We're a young company that fits out automated test benches, and our first customers want one robot to serve a whole row of them. What we need is an overhead track with a six-axis arm hanging from it. The arm should handle 6 kg, tool included, and travel at least 4.4 m along the row at 2 m/s. At bench height, 800 mm off the floor, it should reach 1.5 m sideways from the track's centre line. We'll build about 20 a year, and the first ones have to go to users soon, who will surely ask for changes.

Customers' roofs can't carry anything, so it stands on the floor, and we may anchor it. It must fit a bay 7.5 m long and 2.6 m high and leave 4 m of floor clear between its supports, because the benches roll in there. The whole thing should stay under 2.2 tonnes. The halls are dry but dusty, and it will run two shifts a day inside a fence.

Our tools fit an ISO 9409-1-40-4-M6 flange. Our control cabinet exists already: it feeds each axis with 200 V three-phase and gives 24 V for brakes and sensors. If the power goes, the arm must hold where it is. If the control loses its way at full speed, the carriage has to stop at the end of the track without wrecking itself.

**Design reasoning**

**What hangs, and how far out**

I start with the arm, because it loads everything above it. The reach fixes the links: 150 mm from the turning axis to the shoulder, 740 mm of upper arm, and a forearm of 800 mm with a 100 mm offset at the elbow. Stretched out, that gives 150 + 740 + 806 = 1,696 mm to the wrist centre. The shoulder hangs about 1,077 mm above the floor. At bench height the wrist centre is 277 mm lower, which still leaves 1,670 mm.

I estimate the upper arm at 19 kg, the elbow with its drives at 19 kg, and the forearm with wrist at 14 kg. With the load 60 mm past the flange, the shoulder (J2) bears 9.81 × (19 × 0.37 + 19 × 0.78 + 14 × 1.24 + 6 × 1.70) = 485 Nm. Carriage, drive, arm and load together come to about 290 kg.

**A beam that doesn't twist**

The arm reaches sideways, so the beam sees torsion as well as bending. An open section of the same plates would be about 400 times softer in twist than a closed one. So I weld a box 420 mm wide from a 10 mm top flange, a 20 mm bottom flange and two 10 mm webs, with six diaphragms. Its second moment is about 474 × 10⁶ mm⁴, and 290 kg at the middle of a 5,660 mm span bends it 0.11 mm.

Supports under the beam would stand in the carriage's way, and the beam would have to grow past both ends of travel. Two 190 mm tubes beside the beam avoid that: the carriage runs up beside them with 65 mm to spare. Clamps hold the beam to the tubes, so its height can be set on site. Each tube stands on an anchored cross, and between the crosses about 4.5 m of floor stays free.

Welding warps a 6 m beam. The rail and rack seats are therefore ground after stress relief and straightening, in one setting with the strips that line them up.

**Moving 290 kg along it**

A ball screw is out. At 40 mm lead it would need 3,000 rpm for 2 m/s, and a 40 mm screw over 5.5 m whirls below 350. A belt's stiffness would change with the carriage's place. I choose a module 3 rack and a 36-tooth pinion, driven by a 2.5 kW motor through an 8:1 gearbox. At 2 m/s the motor turns at 2,830 rpm. It gives 8 × 8 / 0.054 = 1,185 N, or about 1,050 N after losses, so 290 kg and the motor's own rotor accelerate at 3.3 m/s². The drive plate has slots and two jack screws to set the mesh. A cartridge and a felt pinion oil the rack, which two shifts a day call for.

Two size 35 rails, 330 mm apart, carry four blocks 480 mm apart. They hang under the beam, where dust doesn't settle on them, and the blocks have wipers.

The drive can reach 2.5 m/s, so I size the end stops for that. The carriage then holds ½ × 290 × 2.5² = 906 J. If the motor still pushes with its peak 2,700 N over the 75 mm stroke, 203 J more comes in, and the motor's spinning rotor adds about 90 J. Each end gets a 1,130 J absorber, and two rubber buffers join in after 50 mm to take the rest. A sensor 400 mm before the overtravel sensor trips a stop if the control doesn't expect the carriage there. A drive that still brakes at peak force needs 2.5² / (2 × 8.5) = 0.37 m, plus 2.5 mm for each millisecond of delay. But the stop circuit cuts the amplifiers, which leaves only the motor's spring brake, so the carriage can still run into the absorber. To prevent that, the circuit must let the drive brake first, and its delay has to be worked out.

**Six joints and one harness**

A motor in line with J1 would block the middle, where the cables must pass. I put it beside the axis. A 20:88 gear pair and a hollow cycloidal reducer make 143:1 and leave a pipe with a 34 mm bore.

- **J1** has no weight to lift. It gets 3.5 × 143 × 0.8 = 400 Nm. Stretched, the arm has about 71 kg m², so it reaches 150°/s in half a second.
- **J2** needs 485 Nm. Its reducer is rated at 600 Nm, and the motor gives 4.8 × 161 × 0.8 = 618 Nm.
- **J3** needs about 133 Nm: 9.81 × (19 × 0.04 + 14 × 0.5 + 6 × 0.96). It is rated at 167 Nm.
- **J4 and J5** hold the load 160 mm off their axes, 9.4 Nm plus the wrist's own imbalance. They are rated at 34 and 24 Nm.
- **J6** needs about 3 Nm with the load 50 mm off centre, against 16 Nm.

Each reducer's own main bearings carry the next link, so no joint needs a second bearing. J5's motor lies in the forearm and drives through a belt. That keeps it off the wrist, at the price of a long side cover.

The leads pass through J1, bow round J2 in a spring guard, roll in a drum at J3 and go through J4's hollow unit. J6's leads coil flat round the J5 axis. J1, J2, J3 and J5 have hard stops. J4 and J6 have none and rely on the control.

The cables to the carriage lie in a 215 mm wide chain on top of the beam. Hanging loops would swing at 2 m/s, and under the beam the chain would take the arm's room. Its bend stands above the beam and sets the overall height.

**Made twenty times a year**

Twenty a year, with changes coming, rules out dies. Beam, columns and chain bracket are sawn and cut steel, welded. The carriage plate is flame-cut and milled on both sides, so that the blocks and the arm's base sit on true faces.

Turret, upper arm, elbow and forearm are hollow, with bosses inside, so I have them sand-cast in A356 and heat-treated. They need at least 1.1° of draft on most outer sides, 3 mm of stock on most machined faces, and openings large enough to hold the cores. A new pattern covers a change. The arm's base is cast iron. Its bolts go up into the carriage, so it must be flat and stiff, and its mass hangs close to the rails. Small housings are milled, and two motor covers are printed in nylon. Motors, reducers, rails, racks, gearbox, absorbers and chain are bought. How soon the first robots can go out isn't shown: the foundry and the suppliers have yet to give delivery times.

**Putting it up and keeping it going**

The beam is held at its height, and the columns are brought up to its side, clamped to it and anchored. Rails, racks, carriage and drive follow. The arm is built on a bench from its base outward and wired there. It is then raised to the carriage, located on two dowels and held by four M16 screws. Covers at the hubs, elbow, wrist and connector box open for service. The harness in the base's channel and in the J3 drum is the exception: the carriage plate and the elbow cover it, so the arm must come down to change it.

**Check against the brief**

- Load 6 kg: met on paper at every joint. J2 and J3 work at about 80% of rating, so a heavier tool would leave little torque for acceleration.
- Travel 4.4 m: met, 4,850 mm between first touches of the absorbers.
- Speed 2 m/s: met, the drive can reach 2.5 m/s.
- Reach 1.5 m at bench height: met, 1,670 mm to the wrist centre on the columns' side and 1,570 mm on the drive's, where J1 must stay 20° off square to clear the track motor. At the far end of travel it turns about 10° to clear the column.
- Bay 7.5 × 2.6 m: met by the track, about 6.8 m over the feet and 2.33 m to the top of the chain, but missed by the arm. Stretched along the track at either end, it would reach out of the bay. Raised, its flange comes up to 1,077 + 740 × sin 50° + 906 = 2,550 mm, so a tool over 50 mm long would pass the 2.6 m. The control must limit it both ways. People can stand behind the fence, so before release a safety-rated monitor of the axis positions must be added that stops the arm short of it. Still to be worked out are how early it must trip, and whether the encoders have to change so that both it and the cabinet's amplifiers can read them.
- Clear floor 4 m: met, 4.5 m.
- Mass 2.2 t: met by estimate, 1.8 t, or 1.96 t if I add up the pieces. To be weighed.
- Tool flange: met, four M6 on a 40 mm circle, with a 25 mm bore and a 6 mm pin hole.
- Cabinet supply: met in voltage, open in current. The encoders need 1.5 A at 5 V, which the cabinet isn't said to give, so a 2 A converter in the terminal box makes it from the 24 V. That adds about 0.4 A to the 24 V supply, which makes 3.9 A in all. You would have to confirm that the cabinet gives this, and each motor's peak current, up to 40 A for the track motor.
- Holding without power: every motor has a spring-applied brake. J2's must hold 485 / 161 = 3 Nm at the motor. To be tested.
- Runaway at full speed: missed where a column or the track motor stands in the arm's way, and otherwise to be tested. At 2 m/s the absorber takes about 840 J of its 1,130, but at the drive's own 2.5 m/s about 1,200 J come in and the buffers must help. With the arm stretched across the track, even the stop from 2 m/s pulls on J1 with 58 kg m × 27 m/s² = 1,570 Nm. J1 can give 660, so the arm will swing on against its brake. From 2.5 m/s it turns at up to 58 × 2.5 / 71 = 2.04 rad/s, or 117°/s, which is slower than J1 moves at work. If the brake slips at J1's rated 400 Nm, that ends within ½ × 71 × 2.04² / 400 = 0.37 rad, or 21°. J1's brake and gears have to be tested in such a stop.
- Dust and two shifts: to be tested.

The columns are the soft part. Taken as plain cantilevers, they sway about half a millimetre under the drive's peak force, so the control should let the arm settle before fine work. The arm can also reach its own track motor and the columns, and only the control keeps it off them. A control that has lost its way won't, so the monitor has to guard these too, and brake the carriage before the absorbers if the arm could swing into them there. The model doesn't have the monitor yet, and still has the encoders as first chosen.

design.py (build123d, millimetres) builds the pieces and their assembly, and ends with product, the parts list, where each made piece names the folder of its shop programs. Its other words: bodies: what moves as one, the first standing still; joins: how the copies of a body hold; joints: a tree, each at 0 in the pose drawn; stops: copies that meet at the end of a range; loops: pins that close a linkage; couples: gears, screws, belts and cables; followers: pushed along until they touch; cables: drawn only; order: each copy with the way it comes from, and how far; show: about six seconds of the product at work; stands: false if it is held, hung or bolted down; mounted: what a wall, door or bench holds; carries: the load of its use; yearly: how many are made in a year; spec: the ratings, loads, sizes and flows of such a product; drives: what moves each axis; tools: tool points with their payload. Part 1 of 4:

FILE: design.py
"""Overhead track with a hanging six-axis arm. X across the beam, Y along it, Z up."""
import math
from bisect import bisect
from functools import cache
from itertools import accumulate
from typing import NamedTuple

from build123d import *


X, Y, Z = Vector(1, 0, 0), Vector(0, 1, 0), Vector(0, 0, 1)
FLIP = Rot(180, 0, 0)
PITCH = {3: 0.5, 4: 0.7, 5: 0.8, 6: 1, 8: 1.25, 10: 1.5, 12: 1.75, 16: 2}
CLEARANCE = {3: 3.4, 4: 4.5, 5: 5.5, 6: 6.6, 8: 9, 10: 11, 12: 13.5, 16: 17.5}
HEAD = {3: 5.5, 4: 7, 5: 8.5, 6: 10, 8: 13, 10: 16, 12: 18, 16: 24}  # ISO 4762; also a nut's flats
KEY = {3: 2.5, 4: 3, 5: 4, 6: 5, 8: 6, 10: 8, 12: 10, 16: 14}
PLAY, PRESS, LEAD_IN, POINT = 0.04, 0.03, 0.5, 118  # fits on the diameter; chamfer; drill point
STOCK, DRAFT, PRINT = 3, 1.5, 35  # castings: machining stock, degrees, length of core prints


# ---------------------------------------------------------------- kinds of features

def face(x, y, z, normal=Z, across=None):
    """A place whose z is the normal."""
    return Plane((x, y, z), x_dir=across or (Y if abs(normal.X) > 0.5 else X), z_dir=normal).location


def ring(pcd, count, start=0.0):
    turns = [math.radians(start + 360 * k / count) for k in range(count)]
    return [(pcd / 2 * math.cos(a), pcd / 2 * math.sin(a)) for a in turns]


def polar(r, angle, x=0, y=0):
    return x + r * math.cos(math.radians(angle)), y + r * math.sin(math.radians(angle))


def swung(x, y, angle):
    return polar(y, angle + 90, *polar(x, angle))


def four(w, h, x=0, y=0):
    return [(x + i * w / 2, y + j * h / 2) for i, j in ((1, -1), (1, 1), (-1, 1), (-1, -1))]


def row(pitch, count, x=0, y=0):
    return [(x, y + (k - (count - 1) / 2) * pitch) for k in range(count)]


def oblong(w, h, r, x=0, y=0):
    """A rounded rectangle as its corner circles."""
    return [(u, v, r) for u, v in four(w - 2 * r, h - 2 * r, x, y)]


def grown(corners, by):
    return [(x, y, r + by) for x, y, r in corners]


def faceted(points, inset=0, least=4):
    """The corner circles of a convex polygon of (x, y, radius) points, with its sides moved in by inset."""
    corners = []
    for before, (x, y, r), after in zip(points[-1:] + points, points, points[1:] + points[:1]):
        a, b = (Vector(p[0] - x, p[1] - y).normalized() for p in (before, after))
        r = max(r - inset, least)
        centre = Vector(x, y) + (a + b) * ((r + inset) / a.cross(b).length)
        corners.append((centre.X, centre.Y, r))
    return corners


def mirrored(corners):
    """The same outline or pattern, seen from its back."""
    return [(c[0], -c[1], *c[2:]) for c in corners[::-1]]


def wrap(corners):
    """For each corner circle of a convex outline: centre, radius and the angles between which the outline follows it."""
    if len(corners) == 1:
        return [(*corners[0], 0, math.pi), (*corners[0], math.pi, math.tau)]
    ways = [math.atan2(b[1] - a[1], b[0] - a[0]) - math.acos((a[2] - b[2]) / math.dist(a[:2], b[:2])) for a, b in zip(corners, corners[1:] + corners[:1])]
    return [(*c, ways[k - 1], ways[k - 1] + (ways[k] - ways[k - 1] + 1e-9) % math.tau - 1e-9) for k, c in enumerate(corners)]


CENTRE = [(0, 0)]


class Holes(NamedTuple):
    """Like holes, down from their mouths' face. kind: drill, tap, ream, flat (counterbore) or bore (seat with lead-in). cone: a countersink."""
    face: Location
    spots: list
    d: float
    depth: float
    kind: str = "drill"
    through: bool = False
    cone: float = 0

    @property
    def full(self):
        """The depth that the sizing tool reaches."""
        return self.depth + self.through * (2 * PITCH[self.d] + 0.2 if self.kind == "tap" else 0.6)

    @property
    def pilot(self):
        """Diameter and depth of the drilled hole."""
        if self.kind == "tap":
            return round(self.d - PITCH[self.d] + 0.01, 1), self.full + (0 if self.through else 2 * PITCH[self.d])
        if self.kind == "ream":
            return round(self.d - (0.5 if self.d > 13 else 0.2), 1), self.full + 0.52
        return self.d, self.full

    def back(self):
        """Through holes, made from their other end."""
        return self._replace(face=self.face * Pos(0, 0, -self.depth) * FLIP, spots=mirrored(self.spots))


class Pocket(NamedTuple):
    """A milled floor: all that stands on it inside the corner circles is taken away, up to height."""
    face: Location
    corners: list
    height: float


class Bolts(NamedTuple):
    """A screw pattern on each of its joint faces, whose z points to the heads. sink: depth of the counterbore."""
    faces: list
    spots: list
    m: int
    grip: float
    length: int
    sink: float = 0
    standard: str = "ISO4762"

    def seen(self, place, only):
        return [place.inverse() * f for f in (self.faces if only is None else [self.faces[only]])]

    def clear(self, place, only=None):
        """The holes of the clamped piece that stands at place."""
        mouths = [f * Pos(0, 0, self.grip + self.sink) for f in self.seen(place, only)]
        sunk = [Holes(f, self.spots, HEAD[self.m] + 1, self.sink, "flat") for f in mouths if self.sink]
        cone = 2.25 * self.m * (self.standard == "ISO10642")
        return sunk + [Holes(f, self.spots, CLEARANCE[self.m], self.grip + self.sink, "drill", True, cone) for f in mouths]

    def tapped(self, place, only=None, through=0):
        """The holes of the threaded piece that stands at place."""
        depth = through or math.ceil(self.length - self.grip + 1.5 * PITCH[self.m])
        return [Holes(f, self.spots, self.m, depth, "tap", bool(through)) for f in self.seen(place, only)]


class Dowels(NamedTuple):
    """ISO 2338 pins, pressed into the piece under the face: by half their length, or until they stand proud by so much."""
    face: Location
    spots: list
    d: int
    length: int
    proud: float = 0

    @property
    def sunk(self):
        return self.length - (self.proud or self.length / 2)

    def tight(self, place, through=0):
        return Holes(place.inverse() * self.face, self.spots, self.d - (PRESS if self.d > 12 else 0.02), through or self.sunk + 0.5, "ream", bool(through))

    def slip(self, place, through=0):
        return Holes(place.inverse() * self.face * FLIP, mirrored(self.spots), self.d + 0.02, through or self.length - self.sunk + 0.5, "ream", bool(through))

    def hole_and_slot(self, place):
        """For a pair of pins: a hole that locates the piece, and a slot along their line that clocks it."""
        holes = self.slip(place)
        first, second = (Vector(*s) for s in holes.spots)
        ends = [second + (second - first).normalized() * s for s in (-1, 1)]
        return [holes._replace(spots=holes.spots[:1]), Pocket(holes.face * Pos(0, 0, -holes.depth), [(e.X, e.Y, self.d / 2 + 0.02) for e in ends], holes.depth)]


class Gear(NamedTuple):
    module: float
    teeth: int
    z0: float
    z1: float

    @property
    def r(self):
        return self.module * self.teeth / 2

    @property
    def tip(self):
        return self.module * (self.teeth + 2)

    @property
    def backlash(self):
        return 0.05 + 0.02 * self.module  # room for the hardening, as the flanks are not ground


class Motor(NamedTuple):
    """An AC servo: flange face at z = 0, shaft toward +z, sockets toward +x."""
    frame: int
    stator: int
    brake: int
    cap: int
    spigot: int
    pcd: int
    m: int
    flange: int
    shaft: int
    reach: float
    key: int
    end_m: int
    watts: int
    torque: float
    grams: int


class Reducer(NamedTuple):
    """Its case flange lies on z = 0, its output looks to +z. Pairs are a diameter and the z at which it ends."""
    name: str
    ratio: float
    spigot: tuple
    flange: tuple
    body: tuple
    core: int
    output: tuple
    grams: int


def seat(place, d, depth, spots=CENTRE, through=False):
    return Holes(place, spots, d, depth, "bore", through)


def backs(holes):
    return [h.back() for h in holes]


# ---------------------------------------------------------------- drives

SPIGOT_H, SHOULDER = 3, 4  # of every motor; its shaft is ordered to length
SEAL_CORD, SEAL_DEPTH = 1.5, 1.15  # O-rings under the motors that face grease
COUPLING_D, COUPLING_L = 8, 3.5
MOTOR_130 = Motor(130, 115, 42, 36, 110, 145, 8, 12, 24, 50, 8, 8, 2500, 8.0, 10500)
MOTOR_100 = Motor(100, 120, 35, 28, 95, 115, 8, 10, 19, 31.5, 6, 6, 1500, 4.8, 5600)
MOTOR_90 = Motor(90, 112, 35, 28, 80, 100, 6, 10, 14, 31.5, 5, 5, 1000, 3.5, 4300)
MOTOR_80 = Motor(80, 90, 35, 28, 70, 90, 5, 8, 14, 31.5, 5, 5, 550, 1.75, 2900)
MOTOR_60 = Motor(60, 58, 32, 20, 50, 70, 4, 6, 11, 19.5, 4, 4, 200, 0.64, 1300)
MOTOR_40 = Motor(40, 62, 32, 20, 30, 46, 3, 6, 8, 24.5, 3, 3, 150, 0.48, 750)
# Reducers and timing pulleys are drawn without their teeth
J1_REDUCER = Reducer("hollow cycloidal reducer 50C, 222 x 68, 490 Nm, 32.54:1, with sealed main bearings and centre gear", 32.54, (181, -26), (222, 24), (176, 32), 150, (150, 42), 14600)
J2_REDUCER = Reducer("cycloidal reducer 60N, 183 x 69.5, 600 Nm, 161:1, with sealed main bearings and input gear", 161, (150, -18), (183, 24), (150, 43), 130, (130, 51.5), 8900)
J3_REDUCER = Reducer("cycloidal reducer 20E, 121:1, with sealed main bearings and input gear", 121, (124, -16), (145, 20), (122, 39), 100, (100, 44), 4700)
J4_REDUCER = Reducer("hollow strain wave reducer 32, 30:1, with input and crossed roller bearings", 30, (122, -4), (146, 12), (122, 30), 96, (126, 44), 3100)
J5_REDUCER = Reducer("flat hollow strain wave reducer 20, 24 Nm, 80:1, sealed, with input and crossed roller bearings", 80, (60, -5), (90, 14), (70, 16), 56, (70, 23), 840)
J6_REDUCER = Reducer("strain wave reducer 20, 50:1, with crossed roller bearing and face seal", 50, (64, -3), (90, 20), (68, 21), 52, (70, 30), 950)
GEARBOX_RATIO, GEARBOX_D, GEARBOX_L, GEARBOX_SPIGOT, GEARBOX_SHAFT, GEARBOX_KEY = 8, 115, 180, 80, 25, 8
TRACK_PINION, FELT_PINION = Gear(3, 36, 0, 28), Gear(3, 18, 0, 26)
J1_PINION, J1_WHEEL = Gear(1.5, 20, 0, 28), Gear(1.5, 88, 128, 139)
WRIST_PINION, J4_WHEEL = Gear(1, 25, 0, 16), Gear(1, 67, 0, 8)
BELT_PITCH, BELT_L, BELT_W, BELT_T, PULLEY_TEETH = 3, 495, 6, 1.2, 48  # HTD 3M
PULLEY_D = PULLEY_TEETH * BELT_PITCH / math.pi - 0.76

# ---------------------------------------------------------------- beam and columns

BEAM_L, BEAM_W, BEAM_TOP, BEAM_UNDER = 6000, 420, 1800, 1416
TOP_T, BOTTOM_T, WEB_T, WEB_X = 10, 20, 10, 195  # thicknesses
# The welded beam is stress-relieved and straightened to 0.4. Then the seats of both rails and the rack, and the datum strip
# that lines up each of them, are ground in one setting to 0.03, as the mill is too short for them
SEAT_STOCK = 0.5
PAD_W, PAD_T = 70, 16 - SEAT_STOCK
DATUM_W, DATUM_H = 8 - SEAT_STOCK, 4
LEDGE, LEDGE_H, PLATE_T, END_RECESS = 40, 40 - SEAT_STOCK, 9.53, 20
DIAPHRAGMS = row(850, 6)
RAIL_Z, FLOOR_Z = BEAM_UNDER - PAD_T, BEAM_UNDER + BOTTOM_T
WEB_H = BEAM_TOP - TOP_T - FLOOR_Z
TOP_AT, BOTTOM_AT = Pos(0, 0, BEAM_TOP - TOP_T), Pos(0, 0, BEAM_UNDER)
LEDGE_AT = Pos(-(BEAM_W + LEDGE) / 2, 0, RAIL_Z)
RATING_AT, RATING_SHAPE, RATING_T = face(-WEB_X - WEB_T / 2, -2690, 1540, -X), oblong(55, 45, 3), 1.52  # self-adhesive

COLUMN_X, COLUMN_Y, COLUMN_D, COLUMN_WALL, COLUMN_L = 380, 2830, 190, 8, 1845
FOOT_R, FOOT_TURN, SOLE_W, SOLE_T, FOOT_H, FOOT_W = 650, 40, 200, 12.7, 65, 60
RIB_R, RIB_NOSE = 530, 70  # where a rib's top ends, and the length of its slope
COLUMNS_AT = [Pos(COLUMN_X, s * COLUMN_Y, 0) for s in (-1, 1)]
LEGS_AT = [c * Rot(0, 0, FOOT_TURN + 90 * k) * Pos(0, 0, SOLE_T) for c in COLUMNS_AT for k in range(4)]
CLAMP_T, CLAMP_L, CLAMP_GAP, ROD_L, ROD_IN = 50.8, 300, 65, 350, 28
BAR_T, BAR_L, BAR_GAP, CLAMP_BACK = 38.1, 274, 66, 126
CLAMPS_AT = [c * Pos(0, 0, z) for c in COLUMNS_AT for z in (1450, 1725)]
RODS = [(s * 110, 0) for s in (-1, 1)]  # each is drawn to 22 kN on a disc spring, which makes up for settling, and locked
CLAMP_SPRING_T, CLAMP_NUT_H = 4, 14.8
SADDLE_FACE, BAR_BACK = face(-CLAMP_GAP, 0, CLAMP_T / 2, X), face(CLAMP_BACK, 0, BAR_T / 2, X)
BARS_AT = [c * Pos(0, 0, (CLAMP_T - BAR_T) / 2) for c in CLAMPS_AT]
SADDLE_CUTS = [Holes(SADDLE_FACE, RODS, 16, ROD_IN + 4, "tap")]
CLAMP_BAR_CUTS = [Holes(BAR_BACK, RODS, 18, CLAMP_BACK - BAR_GAP, "drill", True)]

# size 35 profile rails with flanged blocks
RAIL_X, RAIL_L, RAIL_W, RAIL_H = 165, 5600, 34, 29
BLOCK_W, BLOCK_L, BLOCK_H, BLOCK_Y = 100, 112, 48, 240
PADS_AT = [Pos(s * RAIL_X, 0, RAIL_Z) for s in (-1, 1)]
RAILS_AT = [p * FLIP for p in PADS_AT]
RAIL_BOLTS = Bolts(RAILS_AT, row(80, 70), 8, 17, 30, 12)
RACK_X, RACK_SIDE, RACK_TEETH = -245, 29, 100  # x of the pitch line
RACK_PITCH = math.pi * TRACK_PINION.module
RACK_BACK = RACK_X + RACK_SIDE - TRACK_PINION.module - LEDGE_AT.position.X  # on the ledge
DATUMS_AT = [*(p * Pos(-RAIL_W / 2, 0, -SEAT_STOCK - DATUM_H) for p in PADS_AT), LEDGE_AT * Pos(RACK_BACK, 0, -SEAT_STOCK - DATUM_H) * Rot(0, 0, 180)]
RACK_L = RACK_TEETH * RACK_PITCH
RACKS_AT = [Pos(x, y, RAIL_Z) * FLIP for x, y in row(RACK_L, 6, RACK_X)]
RACK_BOLTS = Bolts(RACKS_AT, row(RACK_L / 8, 8, 16), 8, 20, 35, 9)
RACK_DOWELS = [Dowels(r, [(16, 0)], 6, 45, RACK_SIDE) for r in RACKS_AT]  # one to a length; its seat is reamed through the rack once a gauge has set the pitch

STOP_Y, STOP_H, STOP_FOOT, BUFFER_D, BUFFER_L = 2835, 118, 30, 50, 35
STOPS_AT = [Pos(i * RAIL_X, j * STOP_Y, RAIL_Z) * Rot(0, 0, 90 * j) for j in (-1, 1) for i in (-1, 1)]  # x runs to the beam's end
STOP_BOLTS = Bolts([s * FLIP for s in STOPS_AT], [(90, 0), (140, 0)], 12, STOP_FOOT, 45)
BUFFER_FACE = face(0, 0, -75, -X)
STOP_CUTS = [*backs(STOP_BOLTS.clear(STOPS_AT[0], 0)), Holes(BUFFER_FACE, CENTRE, 10, 18, "tap")]
PAD_CUTS = [*RAIL_BOLTS.tapped(PADS_AT[0], 0, PAD_T), *STOP_BOLTS.tapped(PADS_AT[0], 0, PAD_T), *STOP_BOLTS.tapped(PADS_AT[0], 2, PAD_T)]
RACK_CUTS = [*RACK_BOLTS.clear(RACKS_AT[0], 0), RACK_DOWELS[0].slip(RACKS_AT[0], RACK_SIDE).back()]
LEDGE_CUTS = [*RACK_BOLTS.tapped(LEDGE_AT), *(d.tight(LEDGE_AT) for d in RACK_DOWELS)]

# ---------------------------------------------------------------- carriage and track drive

CARRIAGE_Y, CARRIAGE_L, CARRIAGE_W, CARRIAGE_T = -2420, 650, 440, 31.75
BLOCK_Z = RAIL_Z - BLOCK_H
BASE_Z = BLOCK_Z - 30
CARRIAGE_AT = Pos(0, CARRIAGE_Y, BASE_Z - 1)
DECK_Z = BASE_Z - 1 + CARRIAGE_T
HALF_STROKE = STOP_Y - BUFFER_L - CARRIAGE_L / 2
BLOCKS_AT = [Pos(x, y, RAIL_Z) * FLIP for x, y in four(2 * RAIL_X, 2 * BLOCK_Y, 0, CARRIAGE_Y)]
BLOCK_BOLTS = Bolts([b * Pos(0, 0, BLOCK_H) for b in BLOCKS_AT], four(82, 62), 10, 18, 30, 13)
DRIVE_X, DRIVE_Y, DRIVE_T, DRIVE_W, DRIVE_L = RACK_X - TRACK_PINION.r, -90, 15.88, 142, 224
EAR_X, EAR_END, FELT_Y = -375, 95, 60
DRIVE_AT = Pos(DRIVE_X, CARRIAGE_Y + DRIVE_Y, DECK_Z)
DRIVE_TOP = DRIVE_AT * Pos(0, 0, DRIVE_T)
TRACK_MOTOR_AT = DRIVE_AT * Pos(0, 0, -GEARBOX_L) * Rot(0, 0, 180)
POWER_PLUG_OUT, POWER_PLUG_L, ENCODER_PLUG_L = 20, 55, 55  # round plugs: one angled, one straight
PINION_RISE = RAIL_Z - RACK_SIDE - DECK_Z


def in_mesh(y, gear):
    """Turns a wheel at y until a tooth stands in a gap of the rack."""
    return Rot(0, 0, math.degrees((round(y / RACK_PITCH) * RACK_PITCH - y) / gear.r))


OUTPUT_AT = DRIVE_AT * in_mesh(CARRIAGE_Y + DRIVE_Y, TRACK_PINION)
DRIVE_BOLTS = Bolts([DRIVE_AT], four(70, 184, -12), 10, DRIVE_T + 2, 40)
GEARBOX_BOLTS = Bolts([DRIVE_AT], ring(100, 4, 45), 8, DRIVE_T - 9, 20, 9)
JACK_T, JACK_W, JACK_H, JACK_RISE = 12, 40, 48, 8
JACKS_AT = [face(EAR_X, y, DECK_Z, -X, -Y) for _, y in row(176, 2, 0, CARRIAGE_Y + DRIVE_Y)]
JACK_BOLTS = Bolts(JACKS_AT, [(-11, -16), (11, -16)], 6, JACK_T, 25)
JACK_SCREWS_AT = [j * Pos(0, JACK_RISE, 30 - (DRIVE_X - DRIVE_W / 2 - EAR_X)) for j in JACKS_AT]
JACK_CUTS = [*JACK_BOLTS.clear(JACKS_AT[0], 0), Holes(Pos(0, JACK_RISE, JACK_T), CENTRE, 8, JACK_T, "tap", True)]
FELT_SPOT, OILER_SPOT = (RACK_X - FELT_PINION.r, FELT_Y), (-340, FELT_Y)
FELT_AT = CARRIAGE_AT * Pos(*FELT_SPOT, CARRIAGE_T)
OILER_AT = CARRIAGE_AT * Pos(*OILER_SPOT) * FLIP
OIL_ELBOWS_AT = [CARRIAGE_AT * face(*OILER_SPOT, CARRIAGE_T, Z, Y), CARRIAGE_AT * face(*FELT_SPOT, 0, -Z, Y)]  # over the cartridge's outlet and under the hollow axle
OIL_PORT_Z, OIL_TUBE_D, OIL_TUBE_BORE = 9, 4, 2.7
OIL_SPAN = (OILER_SPOT[0] - FELT_SPOT[0], CARRIAGE_T + 2 * OIL_PORT_Z)
OIL_TUBE_AT = OIL_ELBOWS_AT[0] * Pos(8, 0, OIL_PORT_Z) * Rot(math.degrees(math.atan2(*OIL_SPAN)), 0, 0)
DRIVE_PLATE_CUTS = [
    seat(Pos(0, 0, DRIVE_T), GEARBOX_SPIGOT, DRIVE_T, through=True), *GEARBOX_BOLTS.clear(DRIVE_AT),
    *(Pocket(Pos(x, y, -0.5), [(-3, 0, 5.5), (3, 0, 5.5)], DRIVE_T + 0.5) for x, y in DRIVE_BOLTS.spots)]  # slots set the mesh

# pinion housing and chain bracket
COVER_T = 3.04
GUARD_H, GUARD_SHAPE, POST, POST_WALL, BRACKET_H, BRACKET_L, SHELF_T = 76, oblong(110, 144, 6, -11), 50, 4, 80, 335, 6.35
BRACKET_BOLTS = Bolts([DRIVE_TOP], four(84, 122, -11), 8, GUARD_H + PLATE_T, 100)
DRIVE_PLATE_CUTS += BRACKET_BOLTS.tapped(DRIVE_AT, through=DRIVE_T)
STAY_AT, STAY_SHAPE = DRIVE_AT * face(-DRIVE_W / 2, 0, DRIVE_T / 2, -X, -Y), oblong(90, 120, 3, 0, 52)  # the hanging cables are tied to it
STAY_BOLTS, TIE_SLOTS = Bolts([STAY_AT], [(-30, 0), (30, 0)], 5, COVER_T, 12, 0, "ISO7380"), four(70, 50, 0, 65)
DRIVE_PLATE_CUTS += STAY_BOLTS.tapped(DRIVE_AT)
GUARD_CUTS = [Pocket(Pos(0, 0, 52) * FLIP, [(0, 0, TRACK_PINION.tip / 2 + 3)], 52), Holes(FLIP, BRACKET_BOLTS.spots, 10, GUARD_H, "drill", True)]
POST_AT = DRIVE_TOP * Pos(14, -18, GUARD_H + PLATE_T)
SHELF_Z = 1976
POST_L = round(SHELF_Z - BRACKET_H - POST_AT.position.Z)
BRACKET_ARM_AT = POST_AT * Pos((BRACKET_L - POST) / 2, 0, POST_L + BRACKET_H / 2)

# tray and cable chain
CHAIN_X, CHAIN_W, LINK_H, LINK_PITCH, LINKS, CHAIN_R, END_L = -88, 215, 56, 67, 63, 236, 100
# Outer and inner links alternate. They lock a degree past straight, so that the long upper run sags onto its rails but doesn't buckle under its 90 N of push.
LINK_BEND, REVERSE_BEND, REVERSE_LINKS = (-1, 31), (-18, 18), 4  # of one hinge by itself; only the links at the lowered moving end bend both ways
LOOP_BEND, HEEL = 17, (7, 18)  # in the loop the outer links' heels butt, so far inside the pins, and hold it at this bend a hinge, R227
PLAIN_LINKS, CHEEK_LAP, CHAIN_PLAY = LINKS - REVERSE_LINKS, 4.5, 2
TRAY_H, TRAY_L, TRAY_T, TRAY_R = 85, 1375, 1.52, 2
TRAY_W = CHAIN_W + 2 * (CHAIN_PLAY + TRAY_T)
TRAYS_AT = [Pos(CHAIN_X, -BEAM_L / 2 + (k + 0.5) * TRAY_L, BEAM_TOP) for k in range(4)]
GLIDE_X, GLIDE_W, GLIDE_L = 97, 20, 2580  # these carry the upper run where it sags past the anchor
TRAY_HOLES, GLIDE_HOLES = ([spot for s in (-1, 1) for spot in row(560, 3, s * x)] for x in (60, GLIDE_X))
END_HOLES = [(-60, 0), (60, 0)]
END_FOOT, END_LIFT = 6, 8  # the moving end stands higher, so that the last link's heel clears the shelf
ANCHOR_Y = TRAYS_AT[2].position.Y + TRAY_HOLES[0][1]  # at mid-stroke
TRAY_SPOTS = [(x, t.position.Y + y) for t in TRAYS_AT for x, y in TRAY_HOLES]
TRAY_BOLTS = Bolts([Pos(CHAIN_X, 0, BEAM_TOP)], [s for s in TRAY_SPOTS if abs(s[1] - ANCHOR_Y) > 1], 6, TRAY_T, 10, 0, "ISO7380")
GLIDES_AT = [Pos(CHAIN_X + s * GLIDE_X, ANCHOR_Y + 20 + GLIDE_L / 2, BEAM_TOP) for s in (-1, 1)]
GLIDE_BOLTS = Bolts(GLIDES_AT, [(0, y - GLIDES_AT[0].position.Y) for x, y in TRAY_SPOTS if x > 0 and y > ANCHOR_Y + 1], 6, 12, 20, 46)
ANCHOR_BOLTS = Bolts([Pos(CHAIN_X, ANCHOR_Y, BEAM_TOP)], END_HOLES, 6, TRAY_T + END_FOOT, 16)
SHELF_AT = Pos(CHAIN_X, CARRIAGE_Y + 50, POST_AT.position.Z + POST_L + BRACKET_H)
SHELF_BOLTS = Bolts([SHELF_AT * Pos(0, 0, SHELF_T)], END_HOLES, 6, END_FOOT + END_LIFT, 20)
SHELF_CUTS = SHELF_BOLTS.tapped(SHELF_AT, through=SHELF_T)
PIN_RISE = LINK_H / 2 + 0.3
FIXED_PIN = (ANCHOR_Y - END_L, BEAM_TOP + TRAY_T + PIN_RISE)
MOVING_PIN = (SHELF_AT.position.Y - END_L, SHELF_AT.position.Z + SHELF_T + END_LIFT + PIN_RISE)

ABSORBER_LEAD, ABSORBER_STROKE, ABSORBER_L, ABSORBER_FOOT = 50, 75, 246, 175  # lead: it is met so far before the buffers
STRIKER_W, STRIKER_L, STRIKER_H = 45, 140, 45
STRIKER_AT = Pos(0, CARRIAGE_Y, DECK_Z)
STRIKER_BOLTS = Bolts([STRIKER_AT * FLIP], row(44, 3), 16, CARRIAGE_T - 18, 40, 18)
STRIKER_CUTS = STRIKER_BOLTS.tapped(STRIKER_AT)
ABSORBERS_AT = [BOTTOM_AT * Pos(0, j * (HALF_STROKE - ABSORBER_LEAD + STRIKER_L / 2)) * Rot(0, 0, 90 * j) for j in (-1, 1)]  # x runs to the beam's end
ABSORBER_AXIS = face(0, 0, -33, X)
ABSORBER_BOLTS = Bolts([a * FLIP for a in ABSORBERS_AT], four(70, 76, ABSORBER_FOOT), 12, 16, 35)

# At each end the cam passes a slow-down sensor and then an overtravel sensor; the near slow-down sensor is also home
CAM_X, CAM_L, CAM_W, CAM_T, SWITCH_H = 85, 160, 25, 38, 20  # the cam passes within 5 mm, the carriage plate at over 40
CAM_AT = Pos(CAM_X, CARRIAGE_Y, DECK_Z)
CAM_BOLTS = Bolts([CAM_AT], row(100, 2), 6, CAM_T - 7, 40, 7)
CAM_CUTS = CAM_BOLTS.clear(CAM_AT)
TRIP_Y = HALF_STROKE - ABSORBER_LEAD + CAM_L / 2
BRAKING_L = 400
SWITCHES_AT = [BOTTOM_AT * Pos(CAM_X, y) * FLIP for y in (-TRIP_Y, BRAKING_L - TRIP_Y, TRIP_Y - BRAKING_L, TRIP_Y)]
SWITCH_BOLTS = Bolts(SWITCHES_AT, row(28, 2, -32), 5, SWITCH_H - 6, 20, 6)
CLIP_X, CLIP_PITCH = -85, 5.2
CLIPS_AT = [BOTTOM_AT * Pos(x, y) * FLIP for x, y in row(485, 12, CLIP_X, 260)]
CLIP_BOLTS = Bolts(CLIPS_AT, [(-18, 0)], 5, 8, 16)
TERMINAL_AT, TERMINAL_H, GLAND_BOX_H = Pos(-108, 2760, BEAM_TOP), 290, 110
TERMINAL_BOLTS = Bolts([TERMINAL_AT], four(180, 120), 6, 3, 12)
GLAND_XS, SMALL_GLAND_Z = [y for _, y in row(26, 5)], 30
LUG_T = 1
BEAM_EARTH = Bolts([TERMINAL_AT * Pos(GLAND_XS[-1], 190) * Rot(0, 0, -90)], CENTRE, 5, LUG_T, 10)  # on bare metal
TOP_CUTS = [h for b in (TRAY_BOLTS, ANCHOR_BOLTS, GLIDE_BOLTS, TERMINAL_BOLTS, BEAM_EARTH) for h in b.tapped(TOP_AT, through=TOP_T)]
BOTTOM_CUTS = [*SWITCH_BOLTS.tapped(BOTTOM_AT), *CLIP_BOLTS.tapped(BOTTOM_AT), *ABSORBER_BOLTS.tapped(BOTTOM_AT, through=BOTTOM_T),  # then the room for the pads' drills and taps to run out
               *(Holes(f * Pos(0, 0, -PAD_T), b.spots, b.m, 3 * PITCH[b.m]) for b in (RAIL_BOLTS, STOP_BOLTS) for f in b.seen(BOTTOM_AT, None))]

# ---------------------------------------------------------------- the arm's axes

J1_Y = 120  # under the beam's middle, and so far along the carriage that the shoulder swings past the box and the track motor
J2_OUT, J2_DOWN, UPPER_L, ELBOW_OFFSET, FOREARM_L, FLANGE_X = 150, 245, 740, 100, 800, 100
J2_POSE, J3_POSE, J4_POSE, J5_POSE = 75, 126, 48, -64
J1_RANGE, J2_RANGE, J4_RANGE, J5_RANGE, J6_RANGE = (-165, 165), (-100, 140), (-190, 190), (-140, 140), (-360, 360)
J3_RANGE = (105, 430)  # the links are in line at 270, and folded at 90 and 450
OVERRUN, STOP_PIN_D = 3, 25  # degrees from the limits of J2, J3 and J5 to their hard stops
BUMPER_D, BUMPER_L, SMALL_BUMPER_D, SMALL_BUMPER_L = 50, 32, 32, 25  # polyurethane sleeves on the stop pins
UPPER_SIDE = 90  # from the arm's middle plane to the upper arm
UPPER_ROOT_W, UPPER_TIP_W = 160, 194  # its straight flanks, at J2 and at J3
UPPER_TAPER = (UPPER_TIP_W - UPPER_ROOT_W) / 2 / UPPER_L
BASE = Pos(0, CARRIAGE_Y + J1_Y, BASE_Z) * FLIP  # z hangs down, y looks to the near end; also the turret's place
SHOULDER_AT = BASE * Pos(J2_OUT, 0, J2_DOWN) * Rot(0, J2_POSE, 0)
UPPER = SHOULDER_AT * face(0, -UPPER_SIDE, 0, -Y, Z)  # x to the elbow, z away from the reducers
ELBOW = SHOULDER_AT * Pos(0, 0, UPPER_L) * Rot(0, J3_POSE, 0)  # x along the forearm, y along J3
FORE = ELBOW * Pos(FOREARM_L, 0, -ELBOW_OFFSET) * Rot(J4_POSE - 90, 0, 0)  # at the wrist centre, z along J5
WRIST = FORE * Rot(0, 0, J5_POSE) * face(0, 0, 0, X)  # z along J6, y along J5


def motor_bolts(motor, place, length):
    return Bolts([place * FLIP], ring(motor.pcd, 4, 45), motor.m, motor.flange, length)


def seal_recess(motor, place):
    """Room round a motor's spigot for its O-ring."""
    return Pocket(place * Pos(0, 0, SEAL_DEPTH) * FLIP, [(0, 0, motor.spigot / 2 + 2)], SEAL_DEPTH)


def grease_ports(place, spots):
    """Inlet and outlet, each shut by a screw with thread sealant."""
    return Bolts([place], spots, 6, 0, 8, 0, "ISO7380")


def on_output(unit, reducer):
    return unit * Pos(0, 0, reducer.output[1])


# ---------------------------------------------------------------- base, connector box and turret

BASE_T, BASE_PAD, BASE_FLOOR, BASE_PARTING, BASE_WEB = 52, 54, 25, 30, 12
BASE_SIDE, BASE_NEAR, BASE_FAR, BASE_CORNER = 195, J1_Y + 322, -180, 45
BASE_SHAPE = faceted([(x, y, 8) for x, y in (
    (BASE_SIDE - BASE_CORNER, BASE_FAR), (BASE_SIDE, BASE_FAR + BASE_CORNER), (BASE_SIDE, BASE_NEAR), (BASE_CORNER - BASE_SIDE, BASE_NEAR),
    (-BASE_SIDE, BASE_NEAR - BASE_CORNER), (-BASE_SIDE, BASE_FAR + BASE_CORNER), (BASE_CORNER - BASE_SIDE, BASE_FAR))])
RIM_Z, BOWL_R, BOWL_FLOOR, BOWL_TOP, DRUM_R, DRUM_FACE = 93, 113, 141, 159, 100, 45
# The turret is one deep bracket: it drops from the J1 bowl, houses the J1 motor and runs into the J2 drum.
TURRET_SIDE, TURRET_WALL, TURRET_EDGE, TURRET_TOP = 68, 12, 7, RIM_Z - STOCK - 2
TURRET_BACK = [(-143, 308, 12), (-182, TURRET_TOP + 12, 12)]  # x, z, radius
TURRET_SHAPE = [*TURRET_BACK, (176, TURRET_TOP + 34, 34), (J2_OUT, J2_DOWN, DRUM_R)]
TURRET_CHEEK = [*TURRET_BACK, (36, TURRET_TOP + 12, 12), (36, 320, 12)]  # beside the J2 reducer
TURRET_ROOM = [(-124, 372, 8), (-160, BOWL_TOP + STOCK + 8, 8), (32, BOWL_TOP + STOCK + 8, 8), (32, 372, 8)]
TURRET_MOUTH = [(-36, 262, 22), (4, 184, 14), (J2_OUT, J2_DOWN, 84)]  # the J2 motor and its leads stand out of it
TURRET_HOLLOWS = [(oblong(70, 90, 10, 152, 101), (30, -54)), (oblong(58, 82, 10, -145, 107), (54, -54))]  # cored out either side of the bowl: outline, reach from the parting
BUTTRESS = [(60, [(-80, 300, 10), (-112, 102, 10), (-12, 102, 10)]), (104, [(-50, 146, 6), (-66, 100, 6), (-28, 100, 6)])]  # from the bowl down the near wall: y, outline
PIPE_D, PIPE_BORE, PIPE_FLANGE, PIPE_RING_Z = 40, 34, 4, 18
J1_MOTOR_X = -(J1_PINION.r + J1_WHEEL.r)
J1_UNIT = BASE * Pos(0, 0, RIM_Z) * FLIP
J1_MOTOR_AT = BASE * Pos(J1_MOTOR_X, 0, BOWL_TOP) * FLIP
DRUM = face(J2_OUT, -DRUM_FACE, J2_DOWN, -Y)
J2_UNIT = BASE * DRUM
J2_MOTOR_AT = J2_UNIT * Pos(0, 0, -DRUM_FACE) * Rot(0, 0, 180)
BASE_BOLTS = Bolts([BASE], four(2 * RAIL_X, 2 * BLOCK_Y, 0, J1_Y), 16, 36, 60)
BASE_DOWELS = Dowels(BASE, [(s * RAIL_X, J1_Y) for s in (-1, 1)], 12, 32)
J1_CASE_BOLTS = Bolts([J1_UNIT], ring(203, 8, 22.5), 10, J1_REDUCER.flange[1], 45)
J1_OUTPUT_BOLTS = Bolts([on_output(J1_UNIT, J1_REDUCER)], ring(108, 6), 12, RIM_Z - J1_REDUCER.output[1] - BASE_FLOOR, 45)
PIPE_BOLTS = Bolts([BASE * Pos(0, 0, BASE_FLOOR) * FLIP], four(48, 24), 4, PIPE_FLANGE, 10)
J1_MOTOR_BOLTS, J2_MOTOR_BOLTS = motor_bolts(MOTOR_90, J1_MOTOR_AT, 20), motor_bolts(MOTOR_100, J2_MOTOR_AT, 25)
J2_CASE_BOLTS = Bolts([J2_UNIT], ring(167, 16, 11.25), 8, J2_REDUCER.flange[1], 40)
J1_STOP_R = 160
J1_STOP_SPOT = (J1_STOP_R, 0)  # the turret's pin stands opposite, deep in its back, which bears 36 kN, or 5.8 kNm
J1_OVERRUN = 180 - J1_RANGE[1] - 2 * math.degrees(math.asin((BUMPER_D + STOP_PIN_D) / 4 / J1_STOP_R))
J1_STOPS = [Dowels(BASE * Pos(0, 0, BASE_PAD), [J1_STOP_SPOT], STOP_PIN_D, 75, 36), Dowels(J1_UNIT, [(-J1_STOP_SPOT[0], J1_STOP_SPOT[1])], STOP_PIN_D, 90, 36)]
J1_PAD = [(0, 0, 120), (*J1_STOP_SPOT, 28)]
J2_STOP_FACE, J2_STOP_TURN = 112, 270 - sum(J2_RANGE) / 2  # one padded pin on the turret meets either flank of the upper arm
J2_BLIND = math.radians(180 - (J2_RANGE[1] - J2_RANGE[0]) / 2 - OVERRUN)
J2_STOP_R = ((UPPER_ROOT_W + BUMPER_D) / 2 - 0.5) / (math.sin(J2_BLIND) - UPPER_TAPER * math.cos(J2_BLIND))
J2_STOP_SPOT = polar(J2_STOP_R, J2_STOP_TURN, J2_OUT, J2_DOWN)
J2_STOP_SEAT = face(J2_STOP_SPOT[0], -J2_STOP_FACE, J2_STOP_SPOT[1], -Y)
J2_STOP = Dowels(BASE * J2_STOP_SEAT, CENTRE, STOP_PIN_D, 80, 36)
HARNESS_CLAMP, HARNESS_RISE, HARNESS_D = Pos(-24, -90, BOWL_TOP), 38, 25
HARNESS_WINDOW = oblong(52, 42, 14, 6, BOWL_TOP + HARNESS_RISE)
J1_PORTS, J2_PORTS = grease_ports(BASE * Pos(0, 0, BOWL_TOP), row(76, 2, 15)), grease_ports(J2_MOTOR_AT * FLIP, row(124, 2))
PIPE_OUTSIDE = [(66, BASE_FLOOR - PIPE_FLANGE, BASE_FLOOR), (PIPE_D - PLAY, BASE_FLOOR, BOWL_TOP + 2)]
PIPE_INSIDE = [(PIPE_BORE + 2, BASE_FLOOR - PIPE_FLANGE, BASE_T), (PIPE_BORE, BASE_T, BOWL_TOP + 2)]

BOX_W, BOX_H, BOX_D, BOX_FLOOR = 158, 186, 64, 10
BOX_X, BOX_Y, BOX_SEAT = -21, J1_Y + 262, 42
BOX_AT = BASE * face(BOX_X, BOX_Y, BOX_SEAT + BOX_H / 2, Y)  # y is up, z looks to the near end
BOX_RIM, BOX_TOP = Pos(0, 0, BOX_D), face(0, BOX_H / 2, 32, Y)
BOX_SHAPE, CABLE_WAY = oblong(BOX_W, BOX_H, 4), (21, 0)
BOX_BOLTS = Bolts([BOX_AT * BOX_TOP], four(126, 28), 6, 32, 40, BOX_SEAT - 32)
BOX_COVER_BOLTS = Bolts([BOX_AT * BOX_RIM], four(BOX_W - 14, BOX_H - 14), 4, COVER_T, 10)
PLUGS = [face(-BOX_W / 2, y, 36, -X) for y in (38, -46)]
PLUG_BOLTS = Bolts([BOX_AT * p for p in PLUGS], four(70, 32), 4, 4, 10)  # rectangular connector, size 6B
ARM_EARTH = Bolts([BOX_AT * face(-BOX_W / 2, 85.5, 32, -X, Z)], CENTRE, 5, LUG_T, 10)  # on bare metal
BOARD_W, BOARD_H, BOARD_T, SPACER_H = 70, 50, 1.6, 6
BOARD_AT = BOX_AT * Pos(24, -48, BOX_FLOOR + SPACER_H)
BOARD_BOLTS = Bolts([BOARD_AT * Pos(0, 0, -SPACER_H)], four(BOARD_W - 9, BOARD_H - 9), 3, SPACER_H + BOARD_T, 12)
BATTERY_AT = BOX_AT * Pos(50, 22, BOX_FLOOR)
BATTERY_BOLTS = Bolts([BATTERY_AT], row(68, 2), 3, 3, 8)
STRIP_AT = BOX_AT * Pos(-22, 8, BOX_FLOOR)  # shares out the brakes' supply and the earth
STRIP_BOLTS = Bolts([STRIP_AT], [(-26, 0), (26, 0)], 3, 3, 8)
BOX_CUTS = [
    Pocket(Pos(0, 0, BOX_FLOOR), oblong(BOX_W - 22, BOX_H - 24, 12, 3, -4), BOX_D - BOX_FLOOR),
    *(Pocket(p * Pos(0, 0, -15), oblong(48, 35, 6), 15) for p in PLUGS), seat(BOX_TOP, 32, 16, [CABLE_WAY], True),
    *(h for b in (BOX_BOLTS, BOX_COVER_BOLTS, BOARD_BOLTS, BATTERY_BOLTS, STRIP_BOLTS, ARM_EARTH) for h in b.tapped(BOX_AT)), *PLUG_BOLTS.tapped(BOX_AT)]
BASE_CABLE_SPOT = tuple((BASE.inverse() * BOX_AT * BOX_TOP * Pos(*CABLE_WAY)).position)[:2]
BASE_CUTS = [
    Pocket(FLIP, mirrored(grown(BASE_SHAPE, 34)), STOCK), Pocket(Pos(0, 0, BASE_FLOOR) * FLIP, [(0, 0, 68)], STOCK + 1),
    Pocket(Pos(0, 0, BASE_PAD), grown(J1_PAD, 10), STOCK), Pocket(Pos(0, 0, BOX_SEAT), oblong(BOX_W + 26, 90, 11, BOX_X, BOX_Y + 40), BASE_T - BOX_SEAT),
    *(Pocket(Pos(x, y, BASE_BOLTS.grip), [(0, 0, 19)], BASE_T - BASE_BOLTS.grip) for x, y in BASE_BOLTS.spots),
    seat(Pos(0, 0, BASE_PAD), J1_REDUCER.output[0], 3), seat(Pos(0, 0, BASE_PAD - 3), PIPE_D, J1_OUTPUT_BOLTS.grip, through=True),
    seat(Pos(0, 0, BOX_SEAT), 36, BOX_SEAT - BASE_FLOOR + STOCK, [BASE_CABLE_SPOT], True), *BASE_BOLTS.clear(BASE), *backs(J1_OUTPUT_BOLTS.clear(BASE)),
    *PIPE_BOLTS.tapped(BASE), *BOX_BOLTS.clear(BASE), *BASE_DOWELS.hole_and_slot(BASE), J1_STOPS[0].tight(BASE, BASE_PAD)]
BASE_PANELS = [(134, 180, 25, s * 108, J1_Y + 116) for s in (-1, 1)]  # sunk from both sides to a web; sizes, corner, middle
BASE_POCKETS = [(270, 60, 22, 0, -128), (78, 170, 22, -136, 8)]  # toward the carriage
BASE_HOLD_DOWN = Holes(Pos(0, 0, BASE_T), [*(panel[3:] for panel in BASE_PANELS), (-110, -128), (110, -128)], 6.6, BASE_T - BASE_PARTING + BASE_WEB / 2, "drill", True)  # for the mill's table
CARRIAGE_CUTS = [
    Pocket(Pos(0, 0, 1) * FLIP, oblong(CARRIAGE_W + 30, CARRIAGE_L + 80, 33), 1),
    *(Pocket(Pos(0, 0, BLOCK_Z - BASE_Z + 1), oblong(BLOCK_W + 12, CARRIAGE_L + 80, 33, s * RAIL_X), 1) for s in (-1, 1)),
    *BLOCK_BOLTS.clear(CARRIAGE_AT), *BASE_BOLTS.tapped(CARRIAGE_AT, through=30), BASE_DOWELS.tight(CARRIAGE_AT), *CAM_BOLTS.tapped(CARRIAGE_AT),
    *DRIVE_BOLTS.tapped(CARRIAGE_AT, through=CARRIAGE_T), *JACK_BOLTS.tapped(CARRIAGE_AT), *STRIKER_BOLTS.clear(CARRIAGE_AT),
    Holes(Pos(0, 0, CARRIAGE_T), [FELT_SPOT, OILER_SPOT], 10, CARRIAGE_T, "tap", True)]
TURRET_CUTS = [
    Pocket(Pos(0, 0, RIM_Z) * FLIP, oblong(450, 270, 40, 5), STOCK + 5), seat(Pos(0, 0, RIM_Z) * FLIP, J1_REDUCER.spigot[0], BOWL_FLOOR - RIM_Z),
    seat(Pos(0, 0, BOWL_FLOOR) * FLIP, 65.04, 7), Pocket(Pos(0, 0, BOWL_FLOOR + 8) * FLIP, [(0, 0, 30)], 8 + STOCK),  # bearing 6810 and its relief
    seat(Pos(0, 0, BOWL_FLOOR + 8) * FLIP, PIPE_D + 3, 4, through=True),
    Pocket(Pos(0, 0, BOWL_TOP), oblong(157, 94, 10, -50), STOCK + 2), Pocket(HARNESS_CLAMP, [(0, 0, 11)], STOCK + 2), seat(Pos(0, 0, BOWL_TOP), 50, 7),  # motor pad, lip seal
    seat(Pos(J1_MOTOR_X, 0, BOWL_TOP), MOTOR_90.spigot, 4), seat(Pos(J1_MOTOR_X, 0, BOWL_TOP - 4), 38, BOWL_TOP - 4 - RIM_Z + J1_REDUCER.spigot[1]),
    Pocket(DRUM, [(0, 0, DRUM_R + 1)], STOCK), seat(DRUM, J2_REDUCER.spigot[0], 19), seat(DRUM * Pos(0, 0, -19), MOTOR_100.spigot, DRUM_FACE - 19, through=True),
    Pocket(DRUM * Pos(0, 0, -DRUM_FACE) * FLIP, [(0, 0, 71)], STOCK + 1), Pocket(J2_STOP_SEAT, [(0, 0, 38)], STOCK), J2_STOP.tight(BASE), Holes(HARNESS_CLAMP, CENTRE, 6, 12, "tap"),
    *(h for b in (J1_CASE_BOLTS, J1_MOTOR_BOLTS, J2_CASE_BOLTS, J2_MOTOR_BOLTS) for h in b.tapped(BASE)), J1_STOPS[1].tight(BASE),
    seal_recess(MOTOR_90, BASE.inverse() * J1_MOTOR_AT), seal_recess(MOTOR_100, BASE.inverse() * J2_MOTOR_AT),
    *J1_PORTS.tapped(BASE, through=BOWL_TOP - BOWL_FLOOR), *J2_PORTS.tapped(BASE, through=DRUM_FACE - 19)]

# ---------------------------------------------------------------- upper arm and elbow

HUB_R, HUB_TOP, HUB_MOUTH, HUB_RIM, UPPER_MID, UPPER_WALL, BOSS_Z = 108, 108, 68, 8, 66, 7, 22
UPPER_FACES, UPPER_EDGE, UPPER_CORNER = (25, 101), 20, 26
UPPER_SHAPE = [(x, s * (UPPER_ROOT_W / 2 + x * UPPER_TAPER - UPPER_CORNER), UPPER_CORNER) for x, s in ((UPPER_L, -1), (UPPER_L, 1), (0, 1), (0, -1))]
LOOP_R, LOOP_DEPTH, WAY_D = 86, 60, 25  # the harness in the J3 drum
LINER_D, LINER_T, LINER_W, LINER_SEAT = 205, 2.5, 15, 10  # a black ring shuts the gap beside the drum to 1 mm
UPPER_PORTS, PORT_D = [(175, -30), (530, 0)], 32  # the harness enters off the middle, to swing clear of its clamp on the turret
CASING_SIDE, CASING_FRONT, CASING_WALL, J3_MOTOR_Y = 84, 115, 7, -51
CASING_POINTS = [(121, -187, 14), (121, -14, 12), (84, 82, 6), (-24, 116, 8), (-104, 62, 19), (-150, -140, 19), (-132, -187, 19)]  # x, z, radius
CASING_SHAPE = faceted(CASING_POINTS)


def casing_facet(k):
    """The middle of the casing's side that starts at corner k: x runs across the casing, z out of it."""
    a, b = (Vector(x, 0, z) for x, z, _ in CASING_POINTS[k:k + 2])
    return face(*(a + b) / 2, Y.cross(b - a).normalized(), Y)


CASING_BROW, CASING_ROOF = casing_facet(1), casing_facet(2)
BROW_POCKET_W, BROW_POCKET = 140, [(-22, -21, 7), (39, -13, 7), (51, PRINT, 7), (-31, PRINT, 7)]  # the framed pocket and its print: up the brow, out of it, radius
CASING_FACE, CASING_RIM = face(0, -CASING_SIDE, 0, -Y), face(0, CASING_SIDE, 0, Y)
J4_FACE = face(CASING_FRONT, 0, -ELBOW_OFFSET, X)
J3_UNIT = ELBOW * CASING_FACE
J3_MOTOR_AT = ELBOW * face(0, J3_MOTOR_Y, 0, -Y, -Z)
J2_FLOOR, J2_WASHER_T, J3_FLOOR, J3_WASHER_T = 19, 2.5, 20, 2
J2_OUTPUT_BOLTS = Bolts([on_output(J2_UNIT, J2_REDUCER)], ring(96, 6, 30), 12, J2_FLOOR + J2_WASHER_T, 40)
J3_OUTPUT_BOLTS = Bolts([on_output(J3_UNIT, J3_REDUCER)], ring(72, 6), 10, J3_FLOOR + J3_WASHER_T, 40)  # 35 kN each hold 1130 Nm
J3_CASE_BOLTS = Bolts([J3_UNIT], ring(135, 14), 5, J3_REDUCER.flange[1], 35)
J3_MOTOR_BOLTS, J3_PORTS = motor_bolts(MOTOR_80, J3_MOTOR_AT, 16), grease_ports(J3_MOTOR_AT * FLIP, row(96, 2))
HUBS = [Pos(x, 0, HUB_TOP) for x in (0, UPPER_L)]
HUB_BOLTS = Bolts([UPPER * h for h in HUBS], ring(154, 6), 4, COVER_T, 10)
J2_SEAT_Z = DRUM_FACE + J2_REDUCER.output[1] - UPPER_SIDE
J3_SEAT_Z = CASING_SIDE + J3_REDUCER.output[1] - UPPER_SIDE
UPPER_WAY, CASING_WAY = Pos(UPPER_L - LOOP_R + 5, 0, LOOP_DEPTH) * FLIP, CASING_FACE * Pos(0, -LOOP_R)
LUG_R = 17  # the J3 stop lug
J3_STOP_R, J3_STOP_TURN = 126, -145  # one pin on the casing meets either flank of one lug on the drum
J3_STOP = Dowels(J3_UNIT, [polar(J3_STOP_R, J3_STOP_TURN)], 16, 60, 28)
J3_LUG = [(*polar(r, 450 - sum(J3_RANGE) / 2 + J3_STOP_TURN, UPPER_L), LUG_R) for r in (HUB_R - 4, J3_STOP_R)]

UPPER_CUTS = [
    *(Pocket(Pos(x, 0) * FLIP, [(0, 0, HUB_R + 8)], STOCK) for x in (0, UPPER_L)), *(Pocket(h, [(0, 0, HUB_R + 8)], STOCK) for h in HUBS),
    seat(FLIP, J2_REDUCER.output[0], J2_SEAT_Z), Pocket(Pos(UPPER_L, 0, J3_SEAT_Z - 3) * FLIP, [(0, 0, 70)], STOCK),
    seat(Pos(UPPER_L, 0, J3_SEAT_Z - 3) * FLIP, J3_REDUCER.output[0], 3),
    Pocket(Pos(0, 0, J2_SEAT_Z + J2_FLOOR), [(0, 0, 62)], STOCK + 1),
    Pocket(Pos(UPPER_L, 0, J3_SEAT_Z + J3_FLOOR), [(0, 0, 49)], STOCK + 1), seat(Pos(UPPER_L, 0) * FLIP, LINER_D, LINER_SEAT),
    *(Pocket(Pos(x, y, BOSS_Z) * FLIP, [(0, 0, 30)], STOCK) for x, y in UPPER_PORTS), seat(Pos(0, 0, BOSS_Z) * FLIP, PORT_D, 13, mirrored(UPPER_PORTS), True),
    Holes(UPPER_WAY, CENTRE, WAY_D, 12, "drill", True),  # harness
    *backs(J2_OUTPUT_BOLTS.clear(UPPER)), *backs(J3_OUTPUT_BOLTS.clear(UPPER)), *HUB_BOLTS.tapped(UPPER, through=HUB_RIM)]

GEAR_CASE_AT, GEAR_CASE_T, GEAR_CASE_FLOOR, COLLAR_T = ELBOW * J4_FACE, 31, 11, 48
J4_CENTRES = WRIST_PINION.r + J4_WHEEL.r
COLLAR_SPOTS = [(73, -47), (73, 47), (47, 73), (-47, 73), (-73, 47), (-73, -47), (-47, -73), (47, -73)]
COLLAR_SHAPE = [(x, y, 11) for x, y in COLLAR_SPOTS]
J4_UNIT = GEAR_CASE_AT * Pos(0, 0, GEAR_CASE_T)
J4_MOTOR_AT = GEAR_CASE_AT * Pos(J4_CENTRES, 0) * Rot(0, 0, -90)
J4_ROTOR_AT = GEAR_CASE_AT * Pos(J4_CENTRES, 0)
J4_GEAR_AT, J4_GEAR_BORE = GEAR_CASE_AT * Pos(0, 0, 12), 30
J4_MOTOR_BOLTS, J4_MOTOR_THREAD = motor_bolts(MOTOR_60, J4_MOTOR_AT, 12), 7  # blind, so that the grease stays in
J4_GEAR_BOLTS = Bolts([J4_GEAR_AT * Pos(0, 0, J4_WHEEL.z1) * FLIP], ring(40, 6), 3, 4, 8, 4)
J4_CASE_BOLTS = Bolts([J4_UNIT], ring(136, 16, 11.25), 4, J4_REDUCER.flange[1], 20)
COLLAR_BOLTS = Bolts([GEAR_CASE_AT], COLLAR_SPOTS, 6, GEAR_CASE_T + COLLAR_T - 10, 80, 10)
GEAR_CASE_DOWELS = Dowels(GEAR_CASE_AT, row(150, 2), 6, 16)
GEAR_CASE_SIDE, J4_TUBE_D, J4_SEAL_D, J4_SEAL_W = 84, 24, 32, 4
J4_PORTS = Bolts([GEAR_CASE_AT * face(s * GEAR_CASE_SIDE, 0, 16, X * s) for s in (-1, 1)], CENTRE, 6, 0, 8, 0, "ISO7380")  # grease in and out
J4_PORT_CUTS = [*(Holes(f, CENTRE, 5, GEAR_CASE_SIDE - J4_REDUCER.spigot[0] / 2, "drill", True) for f in J4_PORTS.seen(GEAR_CASE_AT, None)), *J4_PORTS.tapped(GEAR_CASE_AT)]
ELBOW_COVER_H = 24
ELBOW_COVER_BOLTS = Bolts([ELBOW * CASING_RIM], mirrored([(104, -174), (104, -30), (74, 73), (-22, 103), (-93, 55), (-125, -173)]), 4, 6, 14, ELBOW_COVER_H)
ELBOW_COVER_CUTS = [Pocket(FLIP, grown(CASING_SHAPE, 12), STOCK), *ELBOW_COVER_BOLTS.clear(ELBOW * CASING_RIM)]
ELBOW_PLUG, PLUG_BOSS_T = Bolts([ELBOW * CASING_ROOF], CENTRE, 6, 0, 12, 0, "ISO10642"), 14  # shuts the thread for a lifting eye
ELBOW_PLUG_CUTS = [h._replace(cone=2.25 * h.d) for h in ELBOW_PLUG.tapped(ELBOW, through=PLUG_BOSS_T)]
CASING_CUTS = [
    Pocket(CASING_FACE, grown(CASING_SHAPE, 12), STOCK), Pocket(CASING_RIM, mirrored(grown(CASING_SHAPE, 12)), STOCK),
    Pocket(J4_FACE, oblong(220, 260, 33, 0, 10), 7),
    seat(CASING_FACE, J3_REDUCER.spigot[0], 17), seat(CASING_FACE * Pos(0, 0, -17), MOTOR_80.spigot, CASING_SIDE + J3_MOTOR_Y - 17, through=True),
    Pocket(face(0, J3_MOTOR_Y, 0, Y), [(0, 0, 56)], STOCK + 1), Holes(CASING_WAY, CENTRE, WAY_D, 38, "drill", True),  # motor seat, harness
    *J3_CASE_BOLTS.tapped(ELBOW), *J3_MOTOR_BOLTS.tapped(ELBOW), *J3_PORTS.tapped(ELBOW, through=CASING_SIDE + J3_MOTOR_Y - 17),
    seal_recess(MOTOR_80, ELBOW.inverse() * J3_MOTOR_AT),
    *COLLAR_BOLTS.tapped(ELBOW), *ELBOW_COVER_BOLTS.tapped(ELBOW), GEAR_CASE_DOWELS.tight(ELBOW), J3_STOP.tight(ELBOW), *ELBOW_PLUG_CUTS]
GEAR_CASE_CUTS = [
    seat(Pos(0, 0, GEAR_CASE_T), J4_REDUCER.spigot[0], GEAR_CASE_T - GEAR_CASE_FLOOR), seat(FLIP, 26, GEAR_CASE_FLOOR, through=True),
    seat(Pos(J4_CENTRES, 0) * FLIP, MOTOR_60.spigot, 3.5), seat(Pos(J4_CENTRES, 0, 3.5) * FLIP, 29, GEAR_CASE_FLOOR - 3.5, through=True),
    Holes(FLIP, COLLAR_SPOTS, CLEARANCE[6], GEAR_CASE_T, "drill", True),
    *(h._replace(depth=J4_MOTOR_THREAD) for h in J4_MOTOR_BOLTS.tapped(GEAR_CASE_AT)),
    *J4_CASE_BOLTS.tapped(GEAR_CASE_AT), GEAR_CASE_DOWELS.slip(GEAR_CASE_AT), *J4_PORT_CUTS,
    seat(Pos(0, 0, GEAR_CASE_FLOOR), J4_SEAL_D, J4_SEAL_W), seal_recess(MOTOR_60, Pos(J4_CENTRES, 0)),
    Pocket(Pos(0, 0, GEAR_CASE_T - SEAL_DEPTH), [(0, 0, J4_REDUCER.spigot[0] / 2 + 2)], SEAL_DEPTH)]
COLLAR_CUTS = [
    seat(FLIP, J4_REDUCER.flange[0] + 0.1, 20), seat(Pos(0, 0, 20) * FLIP, 134, COLLAR_T - 20, through=True),
    Holes(Pos(0, 0, COLLAR_T), COLLAR_SPOTS, HEAD[6] + 1, COLLAR_BOLTS.sink, "flat"), Holes(FLIP, COLLAR_SPOTS, CLEARANCE[6], COLLAR_T - COLLAR_BOLTS.sink, "drill", True)]

# ---------------------------------------------------------------- forearm and wrist

ROOT_X = CASING_FRONT + GEAR_CASE_T + J4_REDUCER.output[1] - FOREARM_L
ROOT_D, ROOT_T, ROOT_PILOT = 130, 8, 84
ROOT = face(ROOT_X, 0, 0, -X)
FORE_ROWS = [(x, z0, z1, -w, w, n, 0) for x, z0, z1, w, n in (
    (ROOT_X + 3, -49, 49, 49, 2), (-540, -51, 51, 51, 2), (-350, -52, 52, 52, 2), (-285, -54, 64, 54, 2.5), (-230, -55, 70, 57, 3.5), (-180, -55, 70, 58, 4), (-130, -55, 70, 58, 4))]
FORE_ROOM = [(x, z0, z1, -w, w, n, 0) for x, z0, z1, w, n in (
    (ROOT_X - PRINT - 10, -39, 39, 39, 2), (ROOT_X + 15, -39, 39, 39, 2), (-540, -45, 45, 45, 2), (-350, -46, 46, 46, 2), (-285, -47, 44, 47, 2.5), (-230, -47, 44, 49, 3.5), (-138, -47, 44, 50, 4))]
CHEEK_SHAPE = [(29, -29, 36), (29, 29, 36), (-195, 25, 40), (-252, 12, 24), (-252, -12, 24), (-195, -25, 40)]
CHAMBER_SHAPE = [(14, -14, 36), (14, 14, 36), (-170, 10, 40), (-232, 0, 20), (-170, -10, 40)]  # the J5 belt runs dry in it
CHEEK_Z, CHAMBER_Z, CHAMBER_STEP, CHEEK_TOP, LID_T, LID_EDGE = 46, 58, 66, 77, 12, 2.5
J5_MOTOR_X, J5_MOTOR_Z, HATCH_Z = -(BELT_L - PULLEY_TEETH * BELT_PITCH) / 2, 47, -58
J5_SEAT_Z, J5_PILOT, J5_BORE, BUSH_D, PULLEY_PILOT = 60, 30, 21, 20, 24
J5_UNIT = FORE * Pos(0, 0, J5_SEAT_Z) * FLIP
FLAT_Y = J5_SEAT_Z - J5_REDUCER.output[1]
PULLEY_Z, PULLEY_W, TAKE_UP = 66.5, 8, 1.5  # the motor slides by TAKE_UP either way to tension the belt
